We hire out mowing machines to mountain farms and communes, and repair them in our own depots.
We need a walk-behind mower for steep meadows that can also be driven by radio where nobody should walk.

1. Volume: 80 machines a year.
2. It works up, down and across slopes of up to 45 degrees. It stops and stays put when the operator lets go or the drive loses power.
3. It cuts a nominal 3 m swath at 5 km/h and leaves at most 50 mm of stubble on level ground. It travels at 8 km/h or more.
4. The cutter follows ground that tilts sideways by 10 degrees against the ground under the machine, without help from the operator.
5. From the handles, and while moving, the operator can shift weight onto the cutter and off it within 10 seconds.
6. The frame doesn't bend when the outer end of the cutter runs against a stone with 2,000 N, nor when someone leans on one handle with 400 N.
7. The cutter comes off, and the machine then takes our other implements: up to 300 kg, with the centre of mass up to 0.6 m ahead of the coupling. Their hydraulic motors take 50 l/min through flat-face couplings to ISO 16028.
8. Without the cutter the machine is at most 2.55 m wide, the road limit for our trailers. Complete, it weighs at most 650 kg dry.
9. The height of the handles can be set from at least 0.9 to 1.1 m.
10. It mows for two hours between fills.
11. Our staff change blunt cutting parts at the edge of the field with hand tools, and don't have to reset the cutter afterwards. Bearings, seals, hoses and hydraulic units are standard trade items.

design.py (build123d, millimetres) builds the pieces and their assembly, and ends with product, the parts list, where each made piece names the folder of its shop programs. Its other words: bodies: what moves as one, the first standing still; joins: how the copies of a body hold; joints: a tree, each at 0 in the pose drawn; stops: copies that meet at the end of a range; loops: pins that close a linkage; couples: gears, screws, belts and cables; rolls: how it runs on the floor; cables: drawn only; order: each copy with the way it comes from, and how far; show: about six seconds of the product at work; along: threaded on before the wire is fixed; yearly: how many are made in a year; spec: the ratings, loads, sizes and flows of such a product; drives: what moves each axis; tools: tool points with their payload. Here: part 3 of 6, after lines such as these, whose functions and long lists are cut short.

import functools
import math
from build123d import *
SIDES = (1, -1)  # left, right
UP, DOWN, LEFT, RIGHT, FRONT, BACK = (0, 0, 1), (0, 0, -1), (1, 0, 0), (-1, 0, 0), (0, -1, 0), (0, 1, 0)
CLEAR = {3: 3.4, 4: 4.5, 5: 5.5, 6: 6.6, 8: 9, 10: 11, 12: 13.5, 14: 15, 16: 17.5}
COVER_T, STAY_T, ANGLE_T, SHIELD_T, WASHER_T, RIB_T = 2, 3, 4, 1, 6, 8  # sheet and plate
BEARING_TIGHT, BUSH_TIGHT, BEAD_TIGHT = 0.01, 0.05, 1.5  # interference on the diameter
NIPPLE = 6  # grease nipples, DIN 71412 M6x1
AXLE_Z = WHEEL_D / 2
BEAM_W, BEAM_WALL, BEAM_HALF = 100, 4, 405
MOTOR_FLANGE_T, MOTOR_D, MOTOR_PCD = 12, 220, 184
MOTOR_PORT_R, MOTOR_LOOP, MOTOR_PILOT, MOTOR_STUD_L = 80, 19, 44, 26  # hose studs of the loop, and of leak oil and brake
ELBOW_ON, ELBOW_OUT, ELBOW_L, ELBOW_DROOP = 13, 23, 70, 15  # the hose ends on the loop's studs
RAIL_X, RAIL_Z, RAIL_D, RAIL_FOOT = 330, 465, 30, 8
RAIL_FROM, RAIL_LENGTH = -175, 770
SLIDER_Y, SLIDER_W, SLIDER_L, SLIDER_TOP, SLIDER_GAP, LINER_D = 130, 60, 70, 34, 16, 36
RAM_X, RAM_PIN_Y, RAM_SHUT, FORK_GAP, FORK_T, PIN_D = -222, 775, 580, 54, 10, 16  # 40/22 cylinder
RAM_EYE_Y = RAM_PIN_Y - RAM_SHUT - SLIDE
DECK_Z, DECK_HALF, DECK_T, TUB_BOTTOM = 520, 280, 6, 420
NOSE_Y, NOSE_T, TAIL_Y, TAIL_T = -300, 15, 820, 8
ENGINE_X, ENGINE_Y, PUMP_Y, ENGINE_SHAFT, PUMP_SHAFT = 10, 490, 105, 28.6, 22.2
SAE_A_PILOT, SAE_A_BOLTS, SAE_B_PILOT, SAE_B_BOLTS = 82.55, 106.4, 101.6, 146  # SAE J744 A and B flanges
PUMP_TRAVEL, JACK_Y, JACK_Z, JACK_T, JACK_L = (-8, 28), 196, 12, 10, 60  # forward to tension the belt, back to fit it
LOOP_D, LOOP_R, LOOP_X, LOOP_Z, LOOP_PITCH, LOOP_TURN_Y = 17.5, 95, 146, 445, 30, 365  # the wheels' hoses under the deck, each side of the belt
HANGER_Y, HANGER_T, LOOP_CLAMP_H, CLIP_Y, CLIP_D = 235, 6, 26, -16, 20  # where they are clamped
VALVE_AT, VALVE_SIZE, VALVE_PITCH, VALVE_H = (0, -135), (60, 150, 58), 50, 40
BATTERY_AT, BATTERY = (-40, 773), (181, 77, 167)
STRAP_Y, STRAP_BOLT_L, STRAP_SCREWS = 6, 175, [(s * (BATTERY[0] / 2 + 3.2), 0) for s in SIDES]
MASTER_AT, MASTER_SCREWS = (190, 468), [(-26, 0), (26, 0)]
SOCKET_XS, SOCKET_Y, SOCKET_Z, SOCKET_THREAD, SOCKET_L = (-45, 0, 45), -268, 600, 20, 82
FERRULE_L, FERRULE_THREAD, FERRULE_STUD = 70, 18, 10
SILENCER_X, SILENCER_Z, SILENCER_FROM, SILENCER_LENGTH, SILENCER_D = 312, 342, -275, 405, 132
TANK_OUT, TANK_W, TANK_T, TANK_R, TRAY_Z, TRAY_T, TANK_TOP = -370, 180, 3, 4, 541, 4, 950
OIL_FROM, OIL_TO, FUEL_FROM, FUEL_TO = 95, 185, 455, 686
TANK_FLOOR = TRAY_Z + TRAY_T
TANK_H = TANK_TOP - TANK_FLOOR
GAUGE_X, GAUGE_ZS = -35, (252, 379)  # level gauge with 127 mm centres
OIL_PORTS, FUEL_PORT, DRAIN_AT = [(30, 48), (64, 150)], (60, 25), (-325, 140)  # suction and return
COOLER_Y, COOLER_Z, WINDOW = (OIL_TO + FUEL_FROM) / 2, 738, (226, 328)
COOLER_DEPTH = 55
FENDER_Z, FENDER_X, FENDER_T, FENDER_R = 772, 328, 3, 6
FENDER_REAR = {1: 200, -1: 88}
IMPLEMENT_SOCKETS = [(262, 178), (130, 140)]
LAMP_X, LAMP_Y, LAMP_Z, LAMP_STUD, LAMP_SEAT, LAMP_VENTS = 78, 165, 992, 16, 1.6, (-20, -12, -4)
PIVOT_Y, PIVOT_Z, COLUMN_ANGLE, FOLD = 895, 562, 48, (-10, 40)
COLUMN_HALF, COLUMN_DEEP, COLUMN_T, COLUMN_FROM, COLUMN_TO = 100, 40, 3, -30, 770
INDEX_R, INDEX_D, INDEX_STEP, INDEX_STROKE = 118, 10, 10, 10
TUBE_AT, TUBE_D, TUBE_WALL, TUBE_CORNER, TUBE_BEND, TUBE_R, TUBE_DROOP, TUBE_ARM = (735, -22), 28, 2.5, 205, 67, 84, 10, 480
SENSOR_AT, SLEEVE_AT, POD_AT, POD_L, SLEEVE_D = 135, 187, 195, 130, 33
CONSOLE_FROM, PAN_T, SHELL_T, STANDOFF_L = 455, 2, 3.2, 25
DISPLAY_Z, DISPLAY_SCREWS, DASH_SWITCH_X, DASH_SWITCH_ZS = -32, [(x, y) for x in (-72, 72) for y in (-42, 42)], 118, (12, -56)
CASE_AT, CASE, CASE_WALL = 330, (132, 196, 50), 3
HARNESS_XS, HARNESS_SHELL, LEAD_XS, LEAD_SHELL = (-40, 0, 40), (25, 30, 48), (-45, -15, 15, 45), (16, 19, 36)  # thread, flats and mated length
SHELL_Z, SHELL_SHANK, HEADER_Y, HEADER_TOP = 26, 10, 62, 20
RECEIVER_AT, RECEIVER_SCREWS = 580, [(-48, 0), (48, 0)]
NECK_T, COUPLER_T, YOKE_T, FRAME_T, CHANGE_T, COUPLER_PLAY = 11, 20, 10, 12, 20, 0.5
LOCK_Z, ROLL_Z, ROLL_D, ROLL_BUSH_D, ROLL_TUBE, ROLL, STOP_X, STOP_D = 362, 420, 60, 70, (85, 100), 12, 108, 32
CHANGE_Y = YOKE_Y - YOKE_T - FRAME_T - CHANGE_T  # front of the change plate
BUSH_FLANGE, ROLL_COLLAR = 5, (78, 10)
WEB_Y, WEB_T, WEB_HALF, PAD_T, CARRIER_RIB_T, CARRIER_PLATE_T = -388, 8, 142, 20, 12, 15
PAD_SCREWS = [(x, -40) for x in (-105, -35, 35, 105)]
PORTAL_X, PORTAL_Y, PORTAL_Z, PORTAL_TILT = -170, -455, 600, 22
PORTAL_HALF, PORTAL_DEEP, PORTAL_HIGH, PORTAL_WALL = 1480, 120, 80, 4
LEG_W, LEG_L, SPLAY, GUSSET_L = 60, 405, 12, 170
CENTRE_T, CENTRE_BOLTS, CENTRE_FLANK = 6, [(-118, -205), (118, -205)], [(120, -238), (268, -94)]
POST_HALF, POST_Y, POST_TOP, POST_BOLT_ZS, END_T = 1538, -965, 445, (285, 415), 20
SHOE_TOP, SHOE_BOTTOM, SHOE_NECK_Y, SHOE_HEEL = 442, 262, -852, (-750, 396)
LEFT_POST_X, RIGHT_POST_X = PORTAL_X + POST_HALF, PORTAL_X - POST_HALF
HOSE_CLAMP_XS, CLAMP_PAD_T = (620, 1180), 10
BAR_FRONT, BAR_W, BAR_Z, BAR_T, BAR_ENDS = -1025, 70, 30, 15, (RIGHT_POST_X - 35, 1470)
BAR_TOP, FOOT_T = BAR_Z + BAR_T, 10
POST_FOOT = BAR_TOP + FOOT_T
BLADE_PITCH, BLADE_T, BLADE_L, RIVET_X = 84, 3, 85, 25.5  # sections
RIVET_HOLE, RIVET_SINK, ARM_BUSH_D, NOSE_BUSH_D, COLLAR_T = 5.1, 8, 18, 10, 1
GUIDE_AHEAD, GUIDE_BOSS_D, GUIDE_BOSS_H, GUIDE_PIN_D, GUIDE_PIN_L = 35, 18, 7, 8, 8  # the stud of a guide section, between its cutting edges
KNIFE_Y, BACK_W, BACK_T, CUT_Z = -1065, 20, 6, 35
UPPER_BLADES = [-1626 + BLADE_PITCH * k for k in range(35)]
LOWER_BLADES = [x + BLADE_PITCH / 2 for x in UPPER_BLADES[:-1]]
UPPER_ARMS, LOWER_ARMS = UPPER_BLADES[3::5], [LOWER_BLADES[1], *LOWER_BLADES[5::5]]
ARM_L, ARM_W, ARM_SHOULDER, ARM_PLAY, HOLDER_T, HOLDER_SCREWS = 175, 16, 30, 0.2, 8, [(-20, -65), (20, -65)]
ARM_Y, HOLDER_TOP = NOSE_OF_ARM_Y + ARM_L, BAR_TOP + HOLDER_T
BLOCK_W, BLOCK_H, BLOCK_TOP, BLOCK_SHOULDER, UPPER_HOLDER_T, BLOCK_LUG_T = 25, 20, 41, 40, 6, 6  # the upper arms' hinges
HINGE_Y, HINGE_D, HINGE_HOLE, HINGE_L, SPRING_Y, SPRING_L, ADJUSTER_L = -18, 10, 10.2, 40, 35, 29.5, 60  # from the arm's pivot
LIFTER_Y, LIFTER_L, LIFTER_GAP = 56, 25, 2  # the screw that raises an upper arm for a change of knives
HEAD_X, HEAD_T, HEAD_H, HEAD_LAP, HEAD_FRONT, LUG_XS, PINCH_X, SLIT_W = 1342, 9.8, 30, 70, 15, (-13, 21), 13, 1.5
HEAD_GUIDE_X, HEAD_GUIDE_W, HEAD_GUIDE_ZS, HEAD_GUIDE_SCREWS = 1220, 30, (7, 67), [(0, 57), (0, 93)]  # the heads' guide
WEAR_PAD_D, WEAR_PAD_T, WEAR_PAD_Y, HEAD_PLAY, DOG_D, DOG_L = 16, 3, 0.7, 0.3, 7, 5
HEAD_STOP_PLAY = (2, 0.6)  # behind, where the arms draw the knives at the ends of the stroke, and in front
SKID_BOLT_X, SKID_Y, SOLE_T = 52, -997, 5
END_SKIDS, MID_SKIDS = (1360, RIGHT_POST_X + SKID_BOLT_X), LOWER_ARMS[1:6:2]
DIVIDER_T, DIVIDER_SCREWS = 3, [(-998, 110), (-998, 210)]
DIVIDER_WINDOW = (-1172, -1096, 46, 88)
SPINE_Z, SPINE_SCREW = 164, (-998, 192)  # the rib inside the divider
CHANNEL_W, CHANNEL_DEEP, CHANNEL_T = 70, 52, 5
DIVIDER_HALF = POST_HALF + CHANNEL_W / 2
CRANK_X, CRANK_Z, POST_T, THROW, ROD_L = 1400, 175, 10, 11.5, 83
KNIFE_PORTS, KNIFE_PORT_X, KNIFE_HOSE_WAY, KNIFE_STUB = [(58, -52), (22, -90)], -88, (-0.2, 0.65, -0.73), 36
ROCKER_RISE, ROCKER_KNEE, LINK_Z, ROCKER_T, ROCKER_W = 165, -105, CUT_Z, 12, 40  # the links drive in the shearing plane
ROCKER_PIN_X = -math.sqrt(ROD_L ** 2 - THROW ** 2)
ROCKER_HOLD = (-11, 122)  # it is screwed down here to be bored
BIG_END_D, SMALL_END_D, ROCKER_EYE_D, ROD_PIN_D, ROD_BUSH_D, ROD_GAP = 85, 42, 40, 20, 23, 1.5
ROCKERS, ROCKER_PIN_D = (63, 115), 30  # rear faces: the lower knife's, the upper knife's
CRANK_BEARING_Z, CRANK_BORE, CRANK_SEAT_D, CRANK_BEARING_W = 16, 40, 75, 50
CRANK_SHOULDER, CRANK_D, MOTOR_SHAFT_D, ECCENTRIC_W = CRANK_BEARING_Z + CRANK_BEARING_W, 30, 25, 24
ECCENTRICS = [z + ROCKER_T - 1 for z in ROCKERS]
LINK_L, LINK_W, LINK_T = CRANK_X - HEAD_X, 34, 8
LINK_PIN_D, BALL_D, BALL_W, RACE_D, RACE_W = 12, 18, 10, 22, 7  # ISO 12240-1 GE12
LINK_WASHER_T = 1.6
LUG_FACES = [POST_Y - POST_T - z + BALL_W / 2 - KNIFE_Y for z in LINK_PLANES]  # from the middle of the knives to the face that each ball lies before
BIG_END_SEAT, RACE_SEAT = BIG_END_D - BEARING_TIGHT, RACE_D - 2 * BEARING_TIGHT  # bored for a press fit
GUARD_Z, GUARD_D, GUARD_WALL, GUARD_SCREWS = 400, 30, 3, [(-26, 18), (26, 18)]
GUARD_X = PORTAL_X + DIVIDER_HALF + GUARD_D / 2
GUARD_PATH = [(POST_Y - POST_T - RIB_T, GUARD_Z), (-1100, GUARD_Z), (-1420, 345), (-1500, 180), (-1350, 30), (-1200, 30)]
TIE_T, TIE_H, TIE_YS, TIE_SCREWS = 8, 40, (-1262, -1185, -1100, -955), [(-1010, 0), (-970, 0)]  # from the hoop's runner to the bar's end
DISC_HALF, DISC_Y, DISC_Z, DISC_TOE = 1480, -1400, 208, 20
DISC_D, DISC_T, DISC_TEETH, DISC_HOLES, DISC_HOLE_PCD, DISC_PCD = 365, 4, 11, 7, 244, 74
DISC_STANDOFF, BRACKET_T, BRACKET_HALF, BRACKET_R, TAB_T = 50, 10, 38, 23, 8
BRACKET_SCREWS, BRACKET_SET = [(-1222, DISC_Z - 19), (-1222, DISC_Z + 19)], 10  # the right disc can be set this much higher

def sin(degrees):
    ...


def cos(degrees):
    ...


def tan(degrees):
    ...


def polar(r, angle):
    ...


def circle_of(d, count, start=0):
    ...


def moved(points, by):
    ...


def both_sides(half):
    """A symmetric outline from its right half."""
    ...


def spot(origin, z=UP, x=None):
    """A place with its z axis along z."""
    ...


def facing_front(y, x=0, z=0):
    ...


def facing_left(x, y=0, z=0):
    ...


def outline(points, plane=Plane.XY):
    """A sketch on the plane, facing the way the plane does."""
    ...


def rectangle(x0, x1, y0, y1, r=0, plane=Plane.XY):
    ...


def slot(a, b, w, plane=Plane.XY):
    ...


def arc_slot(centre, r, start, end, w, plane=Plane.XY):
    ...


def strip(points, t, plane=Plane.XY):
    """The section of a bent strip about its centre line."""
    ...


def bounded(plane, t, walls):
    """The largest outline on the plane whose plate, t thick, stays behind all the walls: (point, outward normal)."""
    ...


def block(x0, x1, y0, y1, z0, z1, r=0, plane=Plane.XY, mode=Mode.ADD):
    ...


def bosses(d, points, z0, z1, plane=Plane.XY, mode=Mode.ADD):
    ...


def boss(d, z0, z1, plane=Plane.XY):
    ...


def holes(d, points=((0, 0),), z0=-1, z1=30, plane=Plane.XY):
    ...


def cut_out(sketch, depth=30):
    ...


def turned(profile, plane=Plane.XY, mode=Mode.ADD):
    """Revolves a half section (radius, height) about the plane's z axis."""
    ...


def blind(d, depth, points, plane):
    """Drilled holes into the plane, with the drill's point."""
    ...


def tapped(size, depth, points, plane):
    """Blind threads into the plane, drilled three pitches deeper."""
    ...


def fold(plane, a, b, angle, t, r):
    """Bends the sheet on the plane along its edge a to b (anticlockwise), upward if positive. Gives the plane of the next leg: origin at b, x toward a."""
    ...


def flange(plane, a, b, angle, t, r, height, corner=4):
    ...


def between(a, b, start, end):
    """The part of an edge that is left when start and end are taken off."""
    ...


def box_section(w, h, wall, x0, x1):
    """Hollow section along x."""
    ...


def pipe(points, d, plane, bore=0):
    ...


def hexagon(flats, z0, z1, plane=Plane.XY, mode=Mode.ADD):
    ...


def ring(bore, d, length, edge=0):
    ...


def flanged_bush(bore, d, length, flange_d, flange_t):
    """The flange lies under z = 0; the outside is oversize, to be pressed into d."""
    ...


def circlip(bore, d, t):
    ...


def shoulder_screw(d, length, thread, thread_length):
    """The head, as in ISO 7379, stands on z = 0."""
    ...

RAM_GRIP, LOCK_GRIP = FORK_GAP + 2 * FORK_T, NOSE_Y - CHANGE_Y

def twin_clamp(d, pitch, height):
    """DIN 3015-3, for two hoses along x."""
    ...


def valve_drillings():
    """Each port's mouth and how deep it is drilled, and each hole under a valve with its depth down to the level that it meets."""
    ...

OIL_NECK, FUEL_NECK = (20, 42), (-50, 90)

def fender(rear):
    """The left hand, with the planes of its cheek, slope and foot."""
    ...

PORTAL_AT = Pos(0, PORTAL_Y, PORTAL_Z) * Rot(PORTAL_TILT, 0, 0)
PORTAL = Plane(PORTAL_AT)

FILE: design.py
def make_stop_pin():
    """Welded on both sides of the change plate."""
    with BuildPart() as p:
        boss(STOP_D, 5 - CHANGE_T, CHANGE_Y - WEB_Y + WEB_T)
    return p.part


def make_roll_tube(finished=True):
    """Welded in with stock in its bore; the bush seats are then bored in one pass."""
    r, length, mouth = ROLL_TUBE[0] / 2, ROLL_TUBE[1], ROLL_BUSH_D / 2 + 0.8
    lead = 0.8 if finished else 1.3
    with BuildPart() as p:
        turned([(mouth, 0), (r - 0.8, 0), (r, 0.8), (r, length - 0.8), (r - 0.8, length), (mouth, length), (mouth - lead, length - lead), (mouth - lead, lead)])
        if finished:
            holes(NIPPLE, [(0, length / 2)], 0, ROLL_TUBE[0], Plane.XZ)  # greases the room between the bushes
    return p.part


def make_roll_bush():
    return flanged_bush(ROLL_D + 0.1, ROLL_BUSH_D, 35, 80, BUSH_FLANGE)


def make_roll_washer():
    return ring(CLEAR[16], 76, WASHER_T)


def make_carrier_web():
    """Upright round the roll tube, then leaning up to the pad behind the beam."""
    top = PORTAL.from_local_coords((0, PAD_T + WEB_T / 2, -8))
    knee = (WEB_Y, top.Z - (WEB_Y - top.Y) / tan(PORTAL_TILT), 15 + WEB_T / 2)
    with BuildPart() as p:
        extrude(strip([(WEB_Y, ROLL_Z - 64), knee, (top.Y, top.Z)], WEB_T, Plane.YZ), WEB_HALF, both=True)
        upright = Plane.XZ.offset(-WEB_Y)
        holes(ROLL_TUBE[0] + 0.4, [(0, ROLL_Z)], -WEB_T, WEB_T, upright)
        for middle in (0, 180):
            cut_out(arc_slot((0, ROLL_Z), STOP_X, middle - ROLL, middle + ROLL, STOP_D + 0.5, upright), WEB_T)
        holes(CLEAR[12], PAD_SCREWS, -PAD_T - WEB_T, 0, Plane(PORTAL_AT * Plane.XZ.location))
    return p.part


def make_carrier_plate():
    with BuildPart() as p:
        extrude(outline(both_sides([(116, -230, 10), (140, -206, 10), (136, -178, 10), (60, -84, 10)])), CARRIER_PLATE_T)
        cut_out(slot((0, -156), (0, -142), 82))  # lets the front bush, its washer and a socket through
        holes(14, CENTRE_BOLTS)
    return p.part


def make_carrier_rib():
    face = (PORTAL.from_local_coords((0, CARRIER_PLATE_T - PORTAL_DEEP, 0)), -PORTAL.y_dir)
    with BuildPart() as p:
        extrude(outline(bounded(Plane.YZ, 0, [face, ((0, WEB_Y - WEB_T / 2, 0), BACK), ((0, 0, ROLL_Z + 40), UP), ((0, 0, ROLL_Z - 42), DOWN)])), CARRIER_RIB_T)
    return p.part


# ---------------------------------------------------------------- portal
def make_portal_beam():
    with BuildPart() as p:
        box_section(PORTAL_DEEP, PORTAL_HIGH, PORTAL_WALL, -PORTAL_HALF, PORTAL_HALF)
    return p.part


def make_beam_cap():
    with BuildPart() as p:
        block(1 - PORTAL_DEEP / 2, PORTAL_DEEP / 2 - 1, 1 - PORTAL_HIGH / 2, PORTAL_HIGH / 2 - 1, 0, PORTAL_WALL, 5)
    return p.part


def make_centre_plate():
    """Its flanks are folded back under the beam."""
    low, high = between(*CENTRE_FLANK, 8, 8)
    with BuildPart() as p:
        extrude(outline(both_sides([*CENTRE_FLANK, (356, -50, 16), (340, -10, 16)])), CENTRE_T)
        flange(Plane.XY, low, high, -90, CENTRE_T, 9, 22)
        flange(Plane.XY, (-high[0], high[1]), (-low[0], low[1]), -90, CENTRE_T, 9, 22)
        holes(CLEAR[14], CENTRE_BOLTS)
    return p.part


def make_carrier_pad():
    with BuildPart() as p:
        block(-130, 130, -70, -10, 0, PAD_T)
        holes(12, PAD_SCREWS)
    return p.part


LEG_ROOT = PORTAL_HALF - 2 - LEG_W / 2 / cos(SPLAY)


def leg_at(s):
    """x along the leg; y points outward on both sides, so the right one lies turned over."""
    return PORTAL_AT * spot((PORTAL_X + s * LEG_ROOT, -PORTAL_DEEP, -PORTAL_HIGH / 2), (0, 0, s), (s * sin(SPLAY), -cos(SPLAY), 0))


def make_portal_leg():
    with BuildPart() as p:
        box_section(LEG_W, PORTAL_HIGH, PORTAL_WALL, -LEG_W, LEG_L)
        split(bisect_by=Plane((0, 0, 0), z_dir=(cos(SPLAY), -sin(SPLAY), 0)))
    return p.part


GUSSET_ANGLE = (90 - SPLAY) / 2


def make_corner_gusset():
    """Its long face is on y = 0."""
    with BuildPart() as blank:
        box_section(LEG_W, PORTAL_HIGH, PORTAL_WALL, -GUSSET_L, GUSSET_L)
    with BuildPart() as p:
        with Locations((0, LEG_W / 2)):
            add(blank.part)
        for s in SIDES:
            split(bisect_by=Plane((s * GUSSET_L / 2, 0, 0), z_dir=(-s * sin(GUSSET_ANGLE), -cos(GUSSET_ANGLE), 0)))
    return p.part


def gusset_at(s):
    start = LEG_ROOT - LEG_W / 2 / cos(SPLAY) - GUSSET_L / 2 / cos(GUSSET_ANGLE)
    x, y = polar(GUSSET_L / 2, -GUSSET_ANGLE)
    return PORTAL_AT * spot((PORTAL_X + s * (start + x), y - PORTAL_DEEP, -PORTAL_HIGH / 2), (0, 0, s), (s * cos(GUSSET_ANGLE), -sin(GUSSET_ANGLE), 0))


LEG = Plane(leg_at(1))
SHOE_FRONT, SHOE_ROOF = ((0, POST_Y + END_T, 0), FRONT), ((0, 0, SHOE_TOP), UP)
SHOE_SOLE = ((0, *SHOE_HEEL), Vector(0, SHOE_HEEL[1] - SHOE_BOTTOM, POST_Y + END_T - SHOE_HEEL[0]).normalized())
SHOE_INSIDE = [(LEG.origin + LEG.y_dir * (s * LEG_W / 2), LEG.y_dir * s) for s in SIDES]

SHOE_PLANES = {"outer": Plane(LEG.origin + LEG.y_dir * (LEG_W / 2), x_dir=LEG.x_dir, z_dir=LEG.y_dir),
               "inner": Plane(LEG.origin - LEG.y_dir * (LEG_W / 2), x_dir=LEG.x_dir, z_dir=-LEG.y_dir),
               "roof": Plane((LEFT_POST_X, POST_Y, SHOE_TOP), x_dir=LEFT, z_dir=DOWN),
               "sole": Plane((LEFT_POST_X, *SHOE_HEEL), x_dir=LEFT, z_dir=-SHOE_SOLE[1])}


def shoe_at(which):
    """A plate of the left shoe, and the same plate turned over on the right."""
    plane = SHOE_PLANES[which]
    far = plane.origin + plane.z_dir * PORTAL_WALL
    return [plane.location, spot((2 * PORTAL_X - far.X, far.Y, far.Z), (plane.z_dir.X, -plane.z_dir.Y, -plane.z_dir.Z), (-plane.x_dir.X, plane.x_dir.Y, plane.x_dir.Z))]


def shoe_plate(which, walls):
    with BuildPart() as p:
        extrude(outline(bounded(SHOE_PLANES[which], PORTAL_WALL, [SHOE_FRONT, *walls])), PORTAL_WALL)
    return p.part


SHOE_BACK = ((0, *SHOE_HEEL), (0, SHOE_TOP - SHOE_HEEL[1], SHOE_HEEL[0] - SHOE_NECK_Y))


def make_outer_cheek():
    return shoe_plate("outer", [SHOE_ROOF, SHOE_SOLE, SHOE_BACK])


def make_inner_cheek():
    return shoe_plate("inner", [SHOE_ROOF, SHOE_SOLE, SHOE_BACK])


def make_shoe_roof():
    return shoe_plate("roof", [*SHOE_INSIDE, (PORTAL.origin, -PORTAL.z_dir)])


def make_shoe_sole():
    return shoe_plate("sole", [*SHOE_INSIDE, (PORTAL.origin - PORTAL.z_dir * PORTAL_HIGH, PORTAL.z_dir)])


def make_leg_end():
    with BuildPart() as p:
        block(-40, 40, SHOE_BOTTOM - 5, POST_TOP, 0, END_T)
        holes(12, [(0, z) for z in POST_BOLT_ZS])
    return p.part


def make_clamp_pad():
    with BuildPart() as p:
        block(-15, 15, -32, 32, 0, CLAMP_PAD_T)
        holes(6)
    return p.part


def make_hose_clamp():
    return twin_clamp(24, 40, 36)


# ---------------------------------------------------------------- posts, divider, guard and discs
def make_right_post():
    """A channel along z that opens forward."""
    x, t = (CHANNEL_W - CHANNEL_T) / 2, CHANNEL_T
    with BuildPart() as p:
        extrude(strip([(-x, -CHANNEL_DEEP), (-x, -t / 2, 8.5), (x, -t / 2, 8.5), (x, -CHANNEL_DEEP)], t, Plane.XY.offset(POST_FOOT)), POST_TOP - POST_FOOT)
        holes(CLEAR[12], [(0, z) for z in POST_BOLT_ZS], 0, t, Plane.XZ)
        holes(CLEAR[8], [(y - POST_Y, z) for y, z in DIVIDER_SCREWS], -CHANNEL_W, 0, Plane.YZ)
        holes(CLEAR[8], [(SPINE_SCREW[0] - POST_Y, SPINE_SCREW[1])], 0, CHANNEL_W, Plane.YZ)
    return p.part


def post_foot(x0, x1):
    with BuildPart() as p:
        block(x0, x1, BAR_FRONT - SKID_Y, BAR_FRONT + BAR_W - SKID_Y, 0, FOOT_T, 5)
        holes(CLEAR[12], [(s * SKID_BOLT_X, 0) for s in SIDES])
    return p.part


def make_right_foot():
    return post_foot(BAR_ENDS[0] - END_SKIDS[1], SKID_BOLT_X + 22)


def make_left_foot():
    return post_foot(-SKID_BOLT_X - 22, BAR_ENDS[1] - END_SKIDS[0])


def make_left_post():
    """About the crank's axis."""
    top, bottom = POST_TOP - CRANK_Z, POST_FOOT - CRANK_Z
    with BuildPart() as p:
        extrude(outline([(-76, bottom), (70, bottom), (70, top, 10), (-76, top, 4)]), POST_T)
        holes(SAE_A_PILOT + 0.25)
        holes(CLEAR[12], circle_of(SAE_A_BOLTS, 2, 90) + [(LEFT_POST_X - CRANK_X, z - CRANK_Z) for z in POST_BOLT_ZS])
        holes(ROCKER_PIN_D + 0.3, [(0, ROCKER_RISE)])
        holes(8, moved(GUARD_SCREWS, (GUARD_X - CRANK_X, GUARD_Z - CRANK_Z)))
    return p.part


def make_post_rib():
    with BuildPart() as p:
        extrude(outline([(0, POST_FOOT), (0, POST_TOP), (-38, POST_TOP, 12), (-45, POST_FOOT)]), RIB_T)
    return p.part


DIVIDER = [(-945, 70, 15), (-945, 240, 10), (-1040, 240, 5), (-1040, 432, 5), (-1085, 432), (-1505, 258), (-1400, 66), (-1305, 28), (-1050, 28, 30)]


def bracket_slots():
    return [slot((y, z), (y, z + BRACKET_SET), CLEAR[10]) for y, z in BRACKET_SCREWS]


def make_divider():
    with BuildPart() as p:
        extrude(outline(DIVIDER), DIVIDER_T)
        for a, b in zip(DIVIDER[4:7], DIVIDER[5:8]):
            flange(Plane.XY, *between(a, b, 3, 3), 90, DIVIDER_T, 4, 24)
        holes(CLEAR[8], DIVIDER_SCREWS, z1=DIVIDER_T)
        cut_out(bracket_slots())
        cut_out(rectangle(*DIVIDER_WINDOW, 5))
    return p.part


def make_divider_rib():
    """From the divider's inner face. Its ear is screwed to the post's far flange, so that a push on the nose meets the post's whole width."""
    t, r, rear = ANGLE_T, 4, POST_Y - CHANNEL_DEEP - 1
    knee, edge, ear = rear - 70, CHANNEL_W - r, SPINE_SCREW[0] - rear + 14
    with BuildPart() as p:
        extrude(outline([(0, rear), (0, -1425), (22, -1425, 8), (edge, knee - 10), (edge, rear)]), t)
        leg = fold(Plane.XY, (edge, knee), (edge, rear), 90, t, r)
        top = SPINE_SCREW[1] - SPINE_Z - t - r + 14
        extrude(outline([(0, 0), (rear - knee, 0), (rear - knee, 12, 4), (10, top, 10), (-ear, top, 8), (-ear, 5, 8), (0, 5)], leg), t)
        holes(CLEAR[8], [(SPINE_SCREW[0], SPINE_SCREW[1] - SPINE_Z)], edge, 2 * edge, Plane.YZ)
    return p.part


def make_divider_pad():
    """Welded to the divider and onto its rib, which takes the moment of the disc's bracket"""
    foot, top, y = SPINE_Z + ANGLE_T, DISC_Z + BRACKET_HALF + BRACKET_SET, BRACKET_SCREWS[0][0]
    with BuildPart() as p:
        extrude(outline([(y - 62, foot), (y + 52, foot), (y + 28, top, 8), (y - 38, top, 8)]), TAB_T)
        cut_out(bracket_slots())
    return p.part


def guard_line():
    return [GUARD_PATH[0], *[(*q, 90) for q in GUARD_PATH[1:-1]], GUARD_PATH[-1]]


def make_guard_tube():
    with BuildPart() as p:
        pipe(guard_line(), GUARD_D, Plane.XY, GUARD_D - 2 * GUARD_WALL)
    return p.part


def make_guard_base():
    with BuildPart() as p:
        block(-39, 39, -22, 36, 0, RIB_T, 8)
        holes(CLEAR[8], GUARD_SCREWS)
    return p.part


def make_guard_tab():
    with BuildPart() as p:
        extrude(outline([(-1195, DISC_Z - 42, 10), (-1170, 398, 4), (-1290, 377, 4), (-1262, DISC_Z - 42, 10)]), TAB_T)
        holes(CLEAR[10], BRACKET_SCREWS)
    return p.part


def make_guard_tie():
    """Closes the hoop: welded beside its runner, set out round the rockers and screwed to the bar's end."""
    near, far, mid = GUARD_X + GUARD_D / 2 + TIE_T / 2, BAR_ENDS[1] + TIE_T / 2, 18 + TIE_T / 2
    with BuildPart() as p:
        extrude(strip([(near, TIE_YS[0]), (near, TIE_YS[1], mid), (far, TIE_YS[2], mid), (far, TIE_YS[3])], TIE_T), TIE_H / 2, both=True)
        holes(CLEAR[8], TIE_SCREWS, BAR_ENDS[1], BAR_ENDS[1] + TIE_T, Plane.YZ)
    return p.part


DISC_AXIS = Vector(cos(DISC_TOE), sin(DISC_TOE), 0)


def make_disc_bracket():
    """About the left disc's centre."""
    wall, mid = DIVIDER_HALF - TAB_T - DISC_HALF - BRACKET_T / 2, BRACKET_R + BRACKET_T / 2
    seat = DISC_AXIS * (DISC_T / 2 + DISC_STANDOFF + BRACKET_T / 2)
    ahead = Vector(sin(DISC_TOE), -cos(DISC_TOE), 0)
    tip, knee = seat + ahead * 26, seat - ahead * 48
    with BuildPart() as p:
        extrude(strip([(tip.X, tip.Y), (knee.X, knee.Y, mid), (wall, 132, mid), (wall, 202)], BRACKET_T), BRACKET_HALF, both=True)
        holes(CLEAR[10], z0=0, z1=70, plane=Plane((0, 0, 0), z_dir=DISC_AXIS))
        holes(CLEAR[10], [(y - DISC_Y, z - DISC_Z) for y, z in BRACKET_SCREWS], 0, 2 * wall, Plane.YZ)
    return p.part


def make_disc():
    step = 360 / DISC_TEETH
    with BuildPart() as p:
        extrude(outline([q for k in range(DISC_TEETH) for q in ((*polar(DISC_D / 2 + 1, step * k), 2), (*polar(DISC_D / 2 - 14, step * k + 4), 3))], Plane.XY.offset(-DISC_T)), DISC_T)
        holes(56, circle_of(DISC_HOLE_PCD, DISC_HOLES, 90), z0=-DISC_T)
        holes(CLEAR[8], circle_of(DISC_PCD, 3, 90), z0=-DISC_T)
    return p.part


HUB_BEARINGS = (14, 24)  # two 6003


def make_disc_hub():
    first, last, seat = HUB_BEARINGS[0], HUB_BEARINGS[1] + 10, (35 - BEARING_TIGHT) / 2
    with BuildPart() as p:
        turned([(18, 0), (43.5, 0), (44, 0.5), (44, 10), (30, 10), (30, last + 3.5), (29.5, last + 4), (15, last + 4), (15, last), (seat, last), (seat, first), (18.5, first), (18.5, first - 1.6), (seat, first - 1.6), (seat, 0.5)])
        holes(8, circle_of(DISC_PCD, 3, 90), z1=10)
    return p.part


def make_disc_axle():
    first, last = HUB_BEARINGS[0], HUB_BEARINGS[1] + 10
    with BuildPart() as p:
        turned([(5.25, first + 0.3), (8, first + 0.3), (8.5, first + 0.8), (8.5, last), (11, last), (11, last + 6), (16, last + 6), (16, DISC_STANDOFF), (5.25, DISC_STANDOFF)])
    return p.part


def make_hub_bearing_inner():
    return ring(17, 22.8, 10)


def make_hub_bearing_outer():
    return ring(22.9, 35, 10)


def make_hub_circlip():
    return circlip(30.4, 37, 1.5)


# ---------------------------------------------------------------- cutter bar
def make_bar_back():
    with BuildPart() as p:
        block(*BAR_ENDS, -BAR_W / 2, BAR_W / 2, 0, BAR_T)
        middle = BAR_FRONT + BAR_W / 2
        holes(8, [q for x in (*UPPER_ARMS, *LOWER_ARMS) for q in moved(HOLDER_SCREWS, (x, ARM_Y - middle))])
        holes(10, moved(HEAD_GUIDE_SCREWS, (HEAD_GUIDE_X, KNIFE_Y - middle)))
        tapped(8, 20, moved(TIE_SCREWS, (-middle, BAR_T / 2)), Plane.YZ.offset(BAR_ENDS[1]))
        holes(CLEAR[12], [(x + s * SKID_BOLT_X, SKID_Y - middle) for x in (*END_SKIDS, *MID_SKIDS) for s in SIDES])
    return p.part


def make_skid_raiser():
    with BuildPart() as p:
        block(-65, 65, -15, 15, 0, BAR_Z - SOLE_T)
        holes(12, [(s * SKID_BOLT_X, 0) for s in SIDES])
    return p.part


def make_skid_sole():
    half, front, back = 73, -112, 62
    with BuildPart() as p:
        block(-half, half, front, back, 0, SOLE_T)
        flange(Plane.XY, (-half, front), (half, front), 10, SOLE_T, 15, 38, 34)
        flange(Plane.XY, (half, back), (-half, back), 35, SOLE_T, 15, 72, 60)
    return p.part


HOLDER_FRONT = HOLDER_SCREWS[0][1] - 18


def make_arm_holder():
    with BuildPart() as p:
        extrude(outline(both_sides([(34, HOLDER_FRONT, 6), (34, -24, 20), (18, 20, 14)])), HOLDER_T)
        holes(12)
        holes(CLEAR[8], HOLDER_SCREWS)
    return p.part


def make_upper_holder():
    """The arm's hub stands through its window, and the spring stands on its tail, over a slot in which its screw swings with the block."""
    with BuildPart() as p:
        extrude(outline(both_sides([(34, HOLDER_FRONT, 6), (34, 4, 30), (11, LIFTER_Y + 11, 8)])), UPPER_HOLDER_T)
        holes(38)
        cut_out(slot((0, SPRING_Y - 1), (0, SPRING_Y + 2), 10))
        holes(8, [(0, LIFTER_Y)])
        holes(CLEAR[8], HOLDER_SCREWS)
    return p.part


def make_holder_lug():
    """About the hinge."""
    top = BAR_TOP - BLOCK_TOP + BLOCK_H / 2
    with BuildPart() as p:
        extrude(outline([(-11, top), (-11, -11, 10), (11, -11, 10), (11, 4, 6), (6, 9, 4), (6, top)]), BLOCK_LUG_T)
        holes(HINGE_HOLE)
    return p.part


def make_arm_block():
    """Carries an upper arm's pivot, and rocks on its pin: the spring lifts its tail and so puts the arm's nose on the knife.
    Five and a half turns of the lifting screw push the tail down, and hold the nose 10 mm up and off its pin; the spring stays as it is set."""
    with BuildPart() as p:
        block(-BLOCK_W / 2, BLOCK_W / 2, HINGE_Y - 10, LIFTER_Y + 6, -BLOCK_H, 0)
        holes(12, z0=-BLOCK_H)
        holes(8, [(0, SPRING_Y)], -BLOCK_H)
        holes(HINGE_D, [(HINGE_Y, -BLOCK_H / 2)], -BLOCK_W, BLOCK_W, Plane.YZ)
    return p.part


def guide_arm(line, t, nose_from, nose_to, shoulder, finished):
    """About its pivot, on the face that the shoulder screw stands on. The nipple greases the room between its two bushes."""
    top = shoulder - ARM_PLAY - COLLAR_T
    with BuildPart() as p:
        extrude(strip(line, t, Plane.YZ), ARM_W / 2, both=True)
        boss(32, COLLAR_T, top)
        fillet([e for e in p.edges() if abs(math.hypot(*tuple(e @ 0.5)[:2]) - 16) < 0.01 and COLLAR_T + 1 < (e @ 0.5).Z < top - 1 and (e @ 0.5).Y < -5], 1)
        block(-7, 7, 0, 17, top - 21, top - 4)  # gate pad
        bosses(12, [(0, shoulder / 2)], -17, 0, Plane.YZ)
        bosses(21, [(0, -ARM_L)], nose_from, nose_to)
        if finished:
            holes(ARM_BUSH_D, z0=0, z1=shoulder)
            holes(NOSE_BUSH_D, [(0, -ARM_L)], nose_from, nose_to)
            holes(NIPPLE, [(0, shoulder / 2)], -17, 0, Plane.YZ)
    return p.part


GUIDE_RISE = BLADE_T + GUIDE_BOSS_H + COLLAR_T  # from the shearing plane to an arm's nose
UPPER_NOSE, LOWER_NOSE = CUT_Z + GUIDE_RISE - BLOCK_TOP, CUT_Z - GUIDE_RISE - HOLDER_TOP


def make_upper_arm(finished=True):
    return guide_arm([(0, 26), (-70, 44, 110), (-148, 38, 30), (3 - ARM_L, UPPER_NOSE + 10)], 12, UPPER_NOSE, UPPER_NOSE + 22, BLOCK_SHOULDER, finished)


def make_lower_arm(finished=True):
    """Drops between the bar and the knives, and reaches under them."""
    t, drop = 11, BAR_FRONT - 11 - ARM_Y
    under = LOWER_NOSE - t / 2 - 0.5
    return guide_arm([(0, 19), (drop, 16, 10), (drop, under, 10), (-ARM_L, under)], t, LOWER_NOSE - t - 1, LOWER_NOSE, ARM_SHOULDER, finished)


def make_arm_bush():
    """Pressing it in closes the bore to 16 H9."""
    return flanged_bush(16.06, ARM_BUSH_D, 11, 24, COLLAR_T)


def make_nose_bush():
    return flanged_bush(GUIDE_PIN_D + 0.1, NOSE_BUSH_D, 9, 15, COLLAR_T)


def make_arm_screw():
    return shoulder_screw(16, ARM_SHOULDER, 12, 18)


def make_block_screw():
    return shoulder_screw(16, BLOCK_SHOULDER, 12, 18)


def make_arm_spring():
    """Set 8.5 mm short of its free length, it gives 476 N, and 161 N at the arm's nose. Lifting the nose off its pin takes it to 26.1 mm."""
    return ring(10, 20, SPRING_L)


def make_spring_screw():
    with BuildPart() as p:
        turned([(0, -ADJUSTER_L), (3.4, -ADJUSTER_L), (4, 0.6 - ADJUSTER_L), (4, 0), (9, 0), (9, 1.2), (6, 2.6), (0, 2.6)])
        hexagon(13, 1.2, 8)
    return p.part


def countersunk(t):
    return [(0, 0), (RIVET_SINK / 2, 0), (RIVET_HOLE / 2, (RIVET_SINK - RIVET_HOLE) / 2), (RIVET_HOLE / 2, t), (0, t)]


def knife_back(blades):
    """Lies on z = 0; the rivets are sunk on top."""
    rivets = [(x + s * RIVET_X, 0) for x in blades for s in SIDES]
    with BuildPart() as sink:
        turned([(r, BACK_T - z) for r, z in countersunk(BACK_T)])
    with BuildPart() as p:
        block(blades[0] - BLADE_PITCH / 2, blades[-1] + BLADE_PITCH / 2, -BACK_W / 2, BACK_W / 2, 0, BACK_T)
        with Locations(*rivets):
            add(sink.part, mode=Mode.SUBTRACT)
    return p.part


def make_upper_back():
    return knife_back(UPPER_BLADES)


def make_lower_back():
    return knife_back(LOWER_BLADES)


def make_knife_section():
    """The shearing face is z = 0, and both edges are bevelled from the other side."""
    half, rear, shoulder, tip = BLADE_PITCH / 2 - 0.5, BACK_W / 2, -20, BACK_W / 2 - BLADE_L
    with BuildPart() as p:
        loft([outline(both_sides([(half, rear), (half, shoulder + 1.6 * bevel), (9 - 1.1 * bevel, tip)]), Plane.XY.offset(z)) for z, bevel in ((0, 0), (BLADE_T, 6))], ruled=True)
        for s in SIDES:
            turned(countersunk(BLADE_T), Plane((s * RIVET_X, 0, 0)), Mode.SUBTRACT)
    return p.part


def make_guide_section():
    """A section with a stud for an arm, whose nose bears on it over the cutting edges. The pin's end is tapered to find the bush."""
    r, seat = GUIDE_PIN_D / 2, BLADE_T + GUIDE_BOSS_H
    top = seat + GUIDE_PIN_L
    with BuildPart() as p:
        add(make_knife_section())
        turned([(0, BLADE_T), (GUIDE_BOSS_D / 2, BLADE_T), (GUIDE_BOSS_D / 2, seat), (r, seat), (r, top - 1.5), (r - 1, top), (0, top)], Plane((0, -GUIDE_AHEAD, 0)))
    return p.part


def rivet(grip):
    with BuildPart() as p:
        turned([(0, 0.1), (3.9, 0.1), (2.5, 1.5), (2.5, grip - 1.5), (3.9, grip - 0.1), (0, grip - 0.1)])
    return p.part


def make_section_rivet():
    return rivet(BLADE_T + BACK_T)


def make_head_rivet():
    return rivet(BLADE_T + BACK_T + HEAD_T)


def rivet_xs(blades, through_head):
    return [x for x in (blade + s * RIVET_X for blade in blades for s in SIDES) if (x > blades[-1] - HEAD_LAP) == through_head]


HEAD_SEAT, HEAD_FACE = -BLADE_T - BACK_T, -BLADE_T - BACK_T - HEAD_T
LAND_TOP, LUG_TOP = -0.1, HEAD_FACE + HEAD_H
# Each head's bar from y to y, and the steps that are milled out of its sides (x to x, y to y) for the links and the other head to pass. The upper one is drawn upside down.
LOWER_HEAD = (-HEAD_FRONT, 30), [(-230, -83, HEAD_FRONT, 30), (-60, LUG_XS[1], -HEAD_FRONT, 1), (-20, LUG_XS[1], -HEAD_FRONT, LUG_FACES[0])]
UPPER_HEAD = (-BACK_W / 2, HEAD_FRONT), [(-64, LUG_XS[1], -BACK_W / 2, 1)]


def head_ends(blades):
    """Where a head's strap begins, and where its land does."""
    return blades[-1] - HEAD_LAP - HEAD_X, blades[-1] + BLADE_PITCH / 2 + 1 - HEAD_X


def knife_head(blades, sides, steps, screw_from):
    """About the shearing plane: a strap that is riveted under the back, a land that the other head runs on, and a slit lug that a screw pinches on the link's pin."""
    start, land = head_ends(blades)
    pinch = [(PINCH_X, (steps[-1][3] + sides[1]) / 2)]
    with BuildPart() as p:
        block(start, land, *sides, HEAD_FACE, HEAD_SEAT)
        block(land, LUG_XS[0], *sides, HEAD_FACE, LAND_TOP)
        block(*LUG_XS, *sides, HEAD_FACE, LUG_TOP)
        for step in steps:
            block(*step, HEAD_FACE, LUG_TOP, mode=Mode.SUBTRACT)
        for x in rivet_xs(blades, True):
            turned(countersunk(HEAD_T), Plane((x - HEAD_X, 0, HEAD_FACE)), Mode.SUBTRACT)
        holes(LINK_PIN_D, z0=-sides[1], z1=0, plane=Plane.XZ)
        block(0, LUG_XS[1], *sides, -SLIT_W / 2, SLIT_W / 2, mode=Mode.SUBTRACT)
        holes(6, pinch, HEAD_FACE, LUG_TOP)
        holes(CLEAR[6], pinch, *sorted((0, screw_from)))
    return p.part


def make_lower_head():
    return knife_head(LOWER_BLADES, *LOWER_HEAD, LUG_TOP)


def make_upper_head():
    return knife_head(UPPER_BLADES, *UPPER_HEAD, HEAD_FACE)


JAW_ZS = (CUT_Z + HEAD_FACE - WEAR_PAD_T, CUT_Z - HEAD_FACE + HEAD_PLAY + WEAR_PAD_T)
JAW_YS = (-HEAD_FRONT - HEAD_STOP_PLAY[1], HEAD_FRONT + HEAD_STOP_PLAY[0])
DOG_Y = JAW_YS[0] - DOG_D / 2


def head_guide_line():
    """From the middle of the knives, and from the floor."""
    (bottom, top), (floor, roof), (front, rear), bar = HEAD_GUIDE_ZS, JAW_ZS, JAW_YS, BAR_FRONT - KNIFE_Y - 1
    return [(-30, top), (-30, roof), (rear, roof, 5), (rear, floor, 5), (front, floor, 5), (front, floor + 9), (-30, floor + 9), (-30, floor + 4), (-18, bottom), (bar, bottom), (bar, BAR_TOP), (105, BAR_TOP), (105, top)]


def make_head_guide():
    """Screwed on the bar, with a jaw over and under both heads; its mouth is milled in one cut and opens forward.
    When the knives jam, its back, its lip and the stop screw keep the heads from giving way sideways."""
    bottom, top = HEAD_GUIDE_ZS
    with BuildPart() as p:
        extrude(outline(head_guide_line(), Plane.YZ), HEAD_GUIDE_W / 2, both=True)
        holes(WEAR_PAD_D, [(0, WEAR_PAD_Y)], bottom, top)
        holes(10, [(0, DOG_Y)], JAW_ZS[1], top)
        holes(CLEAR[10], HEAD_GUIDE_SCREWS, BAR_TOP, top)
    return p.part


def make_wear_pad():
    """The heads run on its flange: the lower one rests there, the upper one has 0.3 of play."""
    return flanged_bush(10, WEAR_PAD_D, 5, 22, WEAR_PAD_T)


def make_stop_screw():
    """From its tip. Backed out by 5 mm, it lets the upper knife out."""
    with BuildPart() as p:
        turned([(0, 0), (DOG_D / 2, 0), (DOG_D / 2, DOG_L), (5, DOG_L), (5, 25), (0, 25)])
        hexagon(5, 20, 25, mode=Mode.SUBTRACT)
    return p.part


# ---------------------------------------------------------------- knife drive
KNIFE_STUBS = [spot((KNIFE_PORT_X, *q), KNIFE_HOSE_WAY) * Pos(0, 0, KNIFE_STUB) for q in KNIFE_PORTS]


def make_knife_motor():
    """Orbital motor with an SAE A flange on z = 0. The block on its side holds the cross-port relief valves, which let it stall on a stone."""
    with BuildPart() as p:
        extrude(outline([(0, -78, 14), (54, 0, 45), (0, 78, 14), (-54, 0, 45)], Plane.XY.offset(-14)), 14)
        boss(SAE_A_PILOT, 0, 6)
        boss(78, -40, -14)
        block(-43, 43, -41, 41, -100, -40, 14)
        boss(84, -136, -100)
        block(-70, -40, -26, 74, -106, -36, 3)
        for z in (-54, -88):
            hexagon(22, 26, 44, Plane((-56, 0, z), z_dir=FRONT))
        bosses(28, KNIFE_PORTS, KNIFE_PORT_X - 15, -70, Plane.YZ)
        for at in KNIFE_STUBS:
            boss(25, -KNIFE_STUB, 0, Plane(at))
            holes(FERRULE_THREAD, z0=-FERRULE_STUD - 3, z1=0, plane=Plane(at))
        holes(CLEAR[12], circle_of(SAE_A_BOLTS, 2, 90), -14, 0)
        holes(MOTOR_SHAFT_D + 0.1, z0=-60, z1=6)
        holes(40.2, z0=-60.1, z1=-49.9)
    return p.part


def make_knife_motor_shaft():
    with BuildPart() as p:
        boss(MOTOR_SHAFT_D - 0.02, -60, POST_T + 36)
        boss(40, -60, -50)
        block(0, MOTOR_SHAFT_D / 2 + 3, -4, 4, POST_T + 6, POST_T + 30)
    return p.part


def make_crank_housing():
    lip, clip, seat, groove = CRANK_BEARING_Z, CRANK_SHOULDER, (CRANK_SEAT_D - 3 * BEARING_TIGHT) / 2, 39
    with BuildPart() as p:
        turned([(32, -3), (40.7, -3), (41.2, -2.5), (41.2, 0), (65, 0), (65, 23), (64, 24), (47, 24), (47, clip + 6), (46, clip + 7), (seat + 0.7, clip + 7), (seat, clip + 6.3),
                (seat, clip + 2.65), (groove, clip + 2.65), (groove, clip), (seat, clip), (seat, lip), (32, lip)])
        holes(12, circle_of(SAE_A_BOLTS, 2, 90), z1=24)
    return p.part


KEY_L, KEY_W, KEY_DEEP, HUB_KEY_DEEP = 18, 8, 4, 3.3  # DIN 6885 8 x 7
SOCKET_DRILL, SOCKET_KEY_TO = 22, 33
CRANK_END = ECCENTRICS[1] + ECCENTRIC_W


def make_crankshaft():
    r, lip, step, end = CRANK_D / 2 - 0.01, CRANK_BEARING_Z, CRANK_SHOULDER - 0.5, CRANK_END - 0.5
    socket, seat = Plane((0, 0, 2), x_dir=LEFT, z_dir=DOWN), (CRANK_BORE + BEARING_TIGHT) / 2
    with BuildPart() as p:
        turned([(0, 2), (24, 2), (24, lip), (seat, lip), (seat, step - 0.7), (19.3, step), (r, step), (r, end - 0.7), (r - 0.7, end), (0, end)])
        blind(SOCKET_DRILL, 40, [(0, 0)], socket)
        holes(MOTOR_SHAFT_D, z0=-37, z1=0, plane=socket)
        block(0, MOTOR_SHAFT_D / 2 + HUB_KEY_DEEP, -KEY_W / 2, KEY_W / 2, 2, SOCKET_KEY_TO, mode=Mode.SUBTRACT)
        tapped(10, 20, [(0, 0)], Plane.XY.offset(end))
        for s, z in zip(SIDES, ECCENTRICS):
            floor = Plane((0, s * (CRANK_D / 2 - KEY_DEEP), z + ECCENTRIC_W / 2), x_dir=UP, z_dir=(0, s, 0))
            extrude(slot(((KEY_W - KEY_L) / 2, 0), ((KEY_L - KEY_W) / 2, 0), KEY_W, floor), 10, mode=Mode.SUBTRACT)
    return p.part


def make_crank_key():
    with BuildPart() as p:
        extrude(slot(((KEY_W - KEY_L) / 2, 0), ((KEY_L - KEY_W) / 2, 0), KEY_W), 7)
    return p.part


def make_eccentric():
    """About the bearing seat; the shaft passes through at -x."""
    seat = (60 + BEARING_TIGHT) / 2
    with BuildPart() as p:
        turned([(0, 0), (32.5, 0), (32.5, 2), (seat, 2), (seat, ECCENTRIC_W - 0.7), (29.3, ECCENTRIC_W), (0, ECCENTRIC_W)])
        holes(CRANK_D, [(-THROW, 0)])
        block(-THROW, CRANK_D / 2 + HUB_KEY_DEEP - THROW, -KEY_W / 2, KEY_W / 2, 0, ECCENTRIC_W, mode=Mode.SUBTRACT)
    return p.part


def make_crank_spacer():
    return ring(CRANK_D + 0.2, 45, ECCENTRICS[1] - ECCENTRICS[0] - ECCENTRIC_W, 0.5)


def make_inner_spacer():
    """Through it the end screw clamps the bearing's two cones, which sets their play."""
    return ring(CRANK_D + 0.2, 52, ECCENTRICS[0] - CRANK_SHOULDER, 0.5)


def make_crank_bearing_inner():
    return ring(CRANK_BORE, 54, CRANK_BEARING_W)


def make_crank_bearing_outer():
    return ring(54.1, CRANK_SEAT_D, CRANK_BEARING_W)


def make_crank_circlip():
    return circlip(66, 78, 2.5)


def make_rod_bearing_inner():
    return ring(60, 68, 13)


def make_rod_bearing_outer():
    return ring(68.1, BIG_END_D, 13)


def make_end_washer():
    return ring(CLEAR[10], 40, WASHER_T)


def make_con_rod():
    """From the big end toward -x."""
    with BuildPart() as p:
        boss(106, 0, ROCKER_T)
        bosses(SMALL_END_D, [(-ROD_L, 0)], 0, ROCKER_T)
        extrude(outline([(-20, -45), (-20, 45), (-ROD_L - 8, 19), (-ROD_L - 8, -19)]), ROCKER_T)
        holes(BIG_END_SEAT)
        holes(ROD_BUSH_D, [(-ROD_L, 0)])
        holes(NIPPLE, [(0, ROCKER_T / 2)], -ROD_L - SMALL_END_D, -ROD_L, Plane.YZ)
    return p.part


def make_rod_bush():
    """Its hole lies under the nipple. Pressing it in closes the bore to 20 H9."""
    with BuildPart() as p:
        add(flanged_bush(ROD_PIN_D + 0.06, ROD_BUSH_D, 10, 30, ROD_GAP))
        holes(4, [(0, ROCKER_T / 2)], -ROD_BUSH_D, 0, Plane.YZ)
    return p.part


ROD_CLIP_Z = 2 * ROCKER_T + ROD_GAP + 0.3


def make_rod_pin():
    """Pressed into the rocker's reamed hole from behind, up to its head on z = 0. A DIN 471 20 ring lies before the rod."""
    seat, r, end = (ROD_PIN_D + 0.04) / 2, (ROD_PIN_D - 0.02) / 2, ROD_CLIP_Z + 4
    with BuildPart() as p:
        turned([(0, -3), (11.5, -3), (12, -2.5), (12, 0), (seat, 0), (seat, ROCKER_T - 0.5), (r, ROCKER_T), (r, ROD_CLIP_Z), (9.5, ROD_CLIP_Z), (9.5, ROD_CLIP_Z + 1.3), (r, ROD_CLIP_Z + 1.3),
                (r, end - 0.7), (r - 0.7, end), (0, end)])
    return p.part


def make_rod_circlip():
    return circlip(19, 23.6, 1.2)


def make_rocker():
    """About the crank's axis, round which it bows."""
    pivot, pin, knee, end = (0, ROCKER_RISE), (ROCKER_PIN_X, 0), (0, ROCKER_KNEE), (0, LINK_Z - CRANK_Z)
    with BuildPart() as p:
        extrude(strip([pivot, (-14, 112, 60), (ROCKER_PIN_X, 52, 70), (ROCKER_PIN_X, -52, 70), knee], ROCKER_W), ROCKER_T)
        bosses(62, [pivot], 0, ROCKER_T)
        bosses(ROCKER_W + 1, [knee], 0, ROCKER_T)
        extrude(slot(end, knee, LINK_W), ROCKER_T)
        holes(ROCKER_EYE_D, [pivot])
        holes(ROD_PIN_D, [pin])
        holes(LINK_PIN_D, [end])
        holes(CLEAR[6], [ROCKER_HOLD])
    return p.part


ROCKER_BUSH_L = ROCKERS[1] - ROCKERS[0]
ROCKER_COLLAR = ROCKERS[0] - (ROCKER_BUSH_L - ROCKER_T) / 2
ROCKER_GREASE_Z, ROCKER_SLEEVE_D, ROCKER_BUSH_D, ROCKER_FLANGE_T = (ROCKER_COLLAR - ROCKERS[0]) / 2, 48, 34, 2
ROCKER_SLEEVE_ENDS = (ROCKER_COLLAR - ROCKERS[0] + ROCKER_FLANGE_T, ROCKER_COLLAR - ROCKERS[0] + ROCKER_BUSH_L - 0.1 - ROCKER_FLANGE_T)  # from the rocker's rear face


def make_rocker_sleeve():
    """Its shoulder meets the rocker's rear face on z = 0. It is reamed for its two bushes once it is pressed in."""
    (back, front), r, seat, out = ROCKER_SLEEVE_ENDS, ROCKER_BUSH_D / 2, (ROCKER_EYE_D + BUSH_TIGHT) / 2, ROCKER_SLEEVE_D / 2
    with BuildPart() as p:
        turned([(r, back), (out - 0.5, back), (out, back + 0.5), (out, 0), (seat, 0), (seat, front - 1), (19.5, front), (r, front)])
        holes(NIPPLE, [(0, ROCKER_GREASE_Z)], -out, 0, Plane.YZ)
    return p.part


def make_rocker_bush():
    """The rear one's hole lies under the nipple, and the room between the two takes the grease on to the front one."""
    with BuildPart() as p:
        add(flanged_bush(ROCKER_PIN_D, ROCKER_BUSH_D, 14, 42, ROCKER_FLANGE_T))
        holes(4, [(0, ROCKER_GREASE_Z - ROCKER_SLEEVE_ENDS[0])], -ROCKER_BUSH_D, 0, Plane.YZ)
    return p.part


def make_rocker_pin():
    r, end = ROCKER_PIN_D / 2, ROCKER_COLLAR + 2 * ROCKER_BUSH_L
    with BuildPart() as p:
        turned([(0, 1 - POST_T), (r - 0.5, 1 - POST_T), (r, 1.5 - POST_T), (r, 0), (20, 0), (20, ROCKER_COLLAR), (r - 0.03, ROCKER_COLLAR), (r - 0.03, end - 0.7), (r - 0.7, end), (0, end)])
        tapped(10, 20, [(0, 0)], Plane.XY.offset(end))
    return p.part


def make_knife_link():
    """From the rocker toward -x."""
    with BuildPart() as p:
        extrude(slot((-LINK_L, 0), (0, 0), LINK_W), LINK_T / 2, both=True)
        holes(RACE_SEAT, [(-LINK_L, 0), (0, 0)], z0=-5)
    return p.part

def make_link_pin():
    """A plain pin, a sliding fit in the ball and in the reamed hole behind it; its head stands on z = 0.
    The thread takes the screw that draws it into a rocker, or one to pull it out of a head."""
    r, end = (LINK_PIN_D - 0.01) / 2, 0.2 - BALL_W - ROCKER_T
    with BuildPart() as p:
        turned([(3, end), (r - 0.5, end), (r, end + 0.5), (r, 0), (8, 0), (8, 2.5), (7.5, 3), (3, 3)])
    return p.part


def make_link_washer():
    return ring(6.4, 18, LINK_WASHER_T)


def make_link_ball():
    with BuildPart() as p:
        Sphere(BALL_D / 2)
        block(-BALL_D, BALL_D, -BALL_D, BALL_D, -BALL_W / 2, BALL_W / 2, mode=Mode.INTERSECT)
        holes(LINK_PIN_D, z0=-BALL_W)
    return p.part


def make_link_race():
    with BuildPart() as p:
        boss(RACE_D, -RACE_W / 2, RACE_W / 2)
        Sphere(BALL_D / 2 + 0.03, mode=Mode.SUBTRACT)
    return p.part


# ---------------------------------------------------------------- where each copy stands
OVER = Rot(180, 0, 0)
HOME = Location()
DECK = Pos(0, 0, DECK_Z)
ENGINE = Pos(ENGINE_X, ENGINE_Y, DECK_Z)
PUMPS = Pos(ENGINE_X, PUMP_Y, DECK_Z)
VALVES = DECK * Pos(*VALVE_AT)
BELT_GUARD = Pos(ENGINE_X, 0, DECK_Z - DECK_T) * Rot(0, 180, 0)
JACK = spot((ENGINE_X, JACK_Y + JACK_T, DECK_Z + JACK_Z), BACK, LEFT)
VALVE_PORTS = [VALVES * at for at, _ in valve_drillings()[0]]
SHIELD = ENGINE * Pos(SILENCER_X, 0, SILENCER_Z)
OIL = Pos(TANK_OUT + TANK_W / 2, OIL_FROM, TANK_FLOOR)
FUEL = spot((TANK_OUT, (FUEL_FROM + FUEL_TO) / 2, TANK_FLOOR), UP, FRONT)
PANEL = facing_left(TANK_OUT, COOLER_Y, COOLER_Z)
FAN = PANEL * Pos(0, 0, TANK_T + COOLER_DEPTH)
RAM = spot((RAM_X, RAM_PIN_Y, RAIL_Z), FRONT, LEFT)
STRAP = DECK * Pos(*BATTERY_AT) * Pos(0, STRAP_Y, BATTERY[2])
MASTER = spot((MASTER_AT[0], TAIL_Y + TAIL_T, MASTER_AT[1]), BACK, LEFT)
COLUMN = Pos(0, PIVOT_Y, PIVOT_Z) * Rot(COLUMN_ANGLE, 0, 0)
INDEX = COLUMN * spot((COLUMN_HALF - COLUMN_T, INDEX_R, 0), RIGHT, BACK)
PAN = COLUMN * Pos(0, CONSOLE_FROM, COLUMN_DEEP)
DASH = COLUMN * spot((0, COLUMN_TO, 0), BACK, RIGHT)
TUBE = COLUMN * Pos(0, *TUBE_AT) * Rot(-COLUMN_ANGLE - TUBE_DROOP, 0, 0)
CONTROLLER = COLUMN * Pos(0, CASE_AT, COLUMN_DEEP - COLUMN_T - CASE[2])
HARNESS_SOCKETS, LEAD_SOCKETS = ([CONTROLLER * spot((x, s * CASE[1] / 2, SHELL_Z), (0, s, 0), LEFT) for x in xs] for s, xs in ((-1, HARNESS_XS), (1, LEAD_XS)))
RECEIVER = COLUMN * Pos(0, RECEIVER_AT, COLUMN_DEEP - COLUMN_T) * OVER
BEAM = PORTAL_AT * Pos(PORTAL_X, -PORTAL_DEEP / 2, -PORTAL_HIGH / 2)
DRIVE = facing_front(POST_Y - POST_T, CRANK_X, CRANK_Z)
GUARD_BASE = DRIVE * Pos(GUARD_X - CRANK_X, GUARD_Z - CRANK_Z)
GRIPS = [TUBE * spot((s * TUBE_CORNER, 0, 0), UP, (s * cos(TUBE_BEND), sin(TUBE_BEND), 0)) for s in SIDES]
PODS = [at * Pos(POD_AT, 0) for at in GRIPS]
RAILS = [spot((s * RAIL_X, RAIL_FROM, RAIL_Z), (s, 0, 0), BACK) for s in SIDES]
SLIDERS = [Pos(s * RAIL_X, y, RAIL_Z) * Rot(0, 0, 90 - 90 * s) for s in SIDES for y in (-SLIDER_Y, SLIDER_Y)]
MOTOR_FLANGES = [spot((s * BEAM_HALF, 0, AXLE_Z), (s, 0, 0), BACK) for s in SIDES]
MOTOR_ELBOWS = [spot((s * (BEAM_HALF + MOTOR_FLANGE_T - MOTOR_STUD_L), MOTOR_PORT_R, AXLE_Z + z), (-s, 0, 0), (0, cos(ELBOW_DROOP), -sin(ELBOW_DROOP))) for s in SIDES for z in (-MOTOR_LOOP, MOTOR_LOOP)]
HANGER_XS = [sorted(ENGINE_X + s * (LOOP_X + LOOP_CLAMP_H / 2 + t) for t in (0, HANGER_T))[::s] for s in SIDES]  # inner and outer faces
LOOP_CLAMPS = [spot((inner, HANGER_Y - CLIP_Y, LOOP_Z), (-s, 0, 0), BACK) for s, (inner, _) in zip(SIDES, HANGER_XS)]
LINE_CLIPS = [spot((outer, HANGER_Y + CLIP_Y, LOOP_Z + CLIP_D), (s, 0, 0), (0, s, 0)) for s, (_, outer) in zip(SIDES, HANGER_XS)]
FORK_XS = (RAM_X - FORK_GAP / 2 - FORK_T, RAM_X + FORK_GAP / 2)
RAM_PINS = [facing_left(RAM_X + RAM_GRIP / 2, y, RAIL_Z) for y in (RAM_PIN_Y, RAM_EYE_Y)]
LOCK_PIN = spot((0, NOSE_Y, LOCK_Z), BACK, LEFT)
NECKS = [OIL * Pos(*OIL_NECK, TANK_H), FUEL * Pos(*FUEL_NECK, TANK_H)]
GAUGE_BOSSES = [OIL * facing_front(0, GAUGE_X, z) for z in GAUGE_ZS]
OIL_BOSSES = [OIL * facing_left(TANK_W / 2, *q) for q in OIL_PORTS]
DRAIN = Pos(*DRAIN_AT, TRAY_Z) * OVER
SOCKETS = [*[Pos(x, SOCKET_Y, SOCKET_Z) for x in SOCKET_XS], *[fender(FENDER_REAR[1])[2].location * Pos(*q, FENDER_T) for q in IMPLEMENT_SOCKETS]]
LAMPS = [Pos(s * LAMP_X, LAMP_Y, LAMP_Z) for s in SIDES]
DASH_SWITCHES = [DASH * Pos(s * DASH_SWITCH_X, z, COLUMN_T) for s in SIDES for z in DASH_SWITCH_ZS]
HOSE_CLAMPS = [BEAM * spot((x - PORTAL_X, PORTAL_DEEP / 2 + CLAMP_PAD_T, 0), BACK, LEFT) for x in HOSE_CLAMP_XS]
SKIDS = [Pos(x, SKID_Y, 0) for x in (*END_SKIDS, *MID_SKIDS)]
LOWER_PIVOTS, UPPER_PIVOTS = ([Pos(x, ARM_Y, z) for x in xs] for xs, z in ((LOWER_ARMS, HOLDER_TOP), (UPPER_ARMS, BLOCK_TOP)))
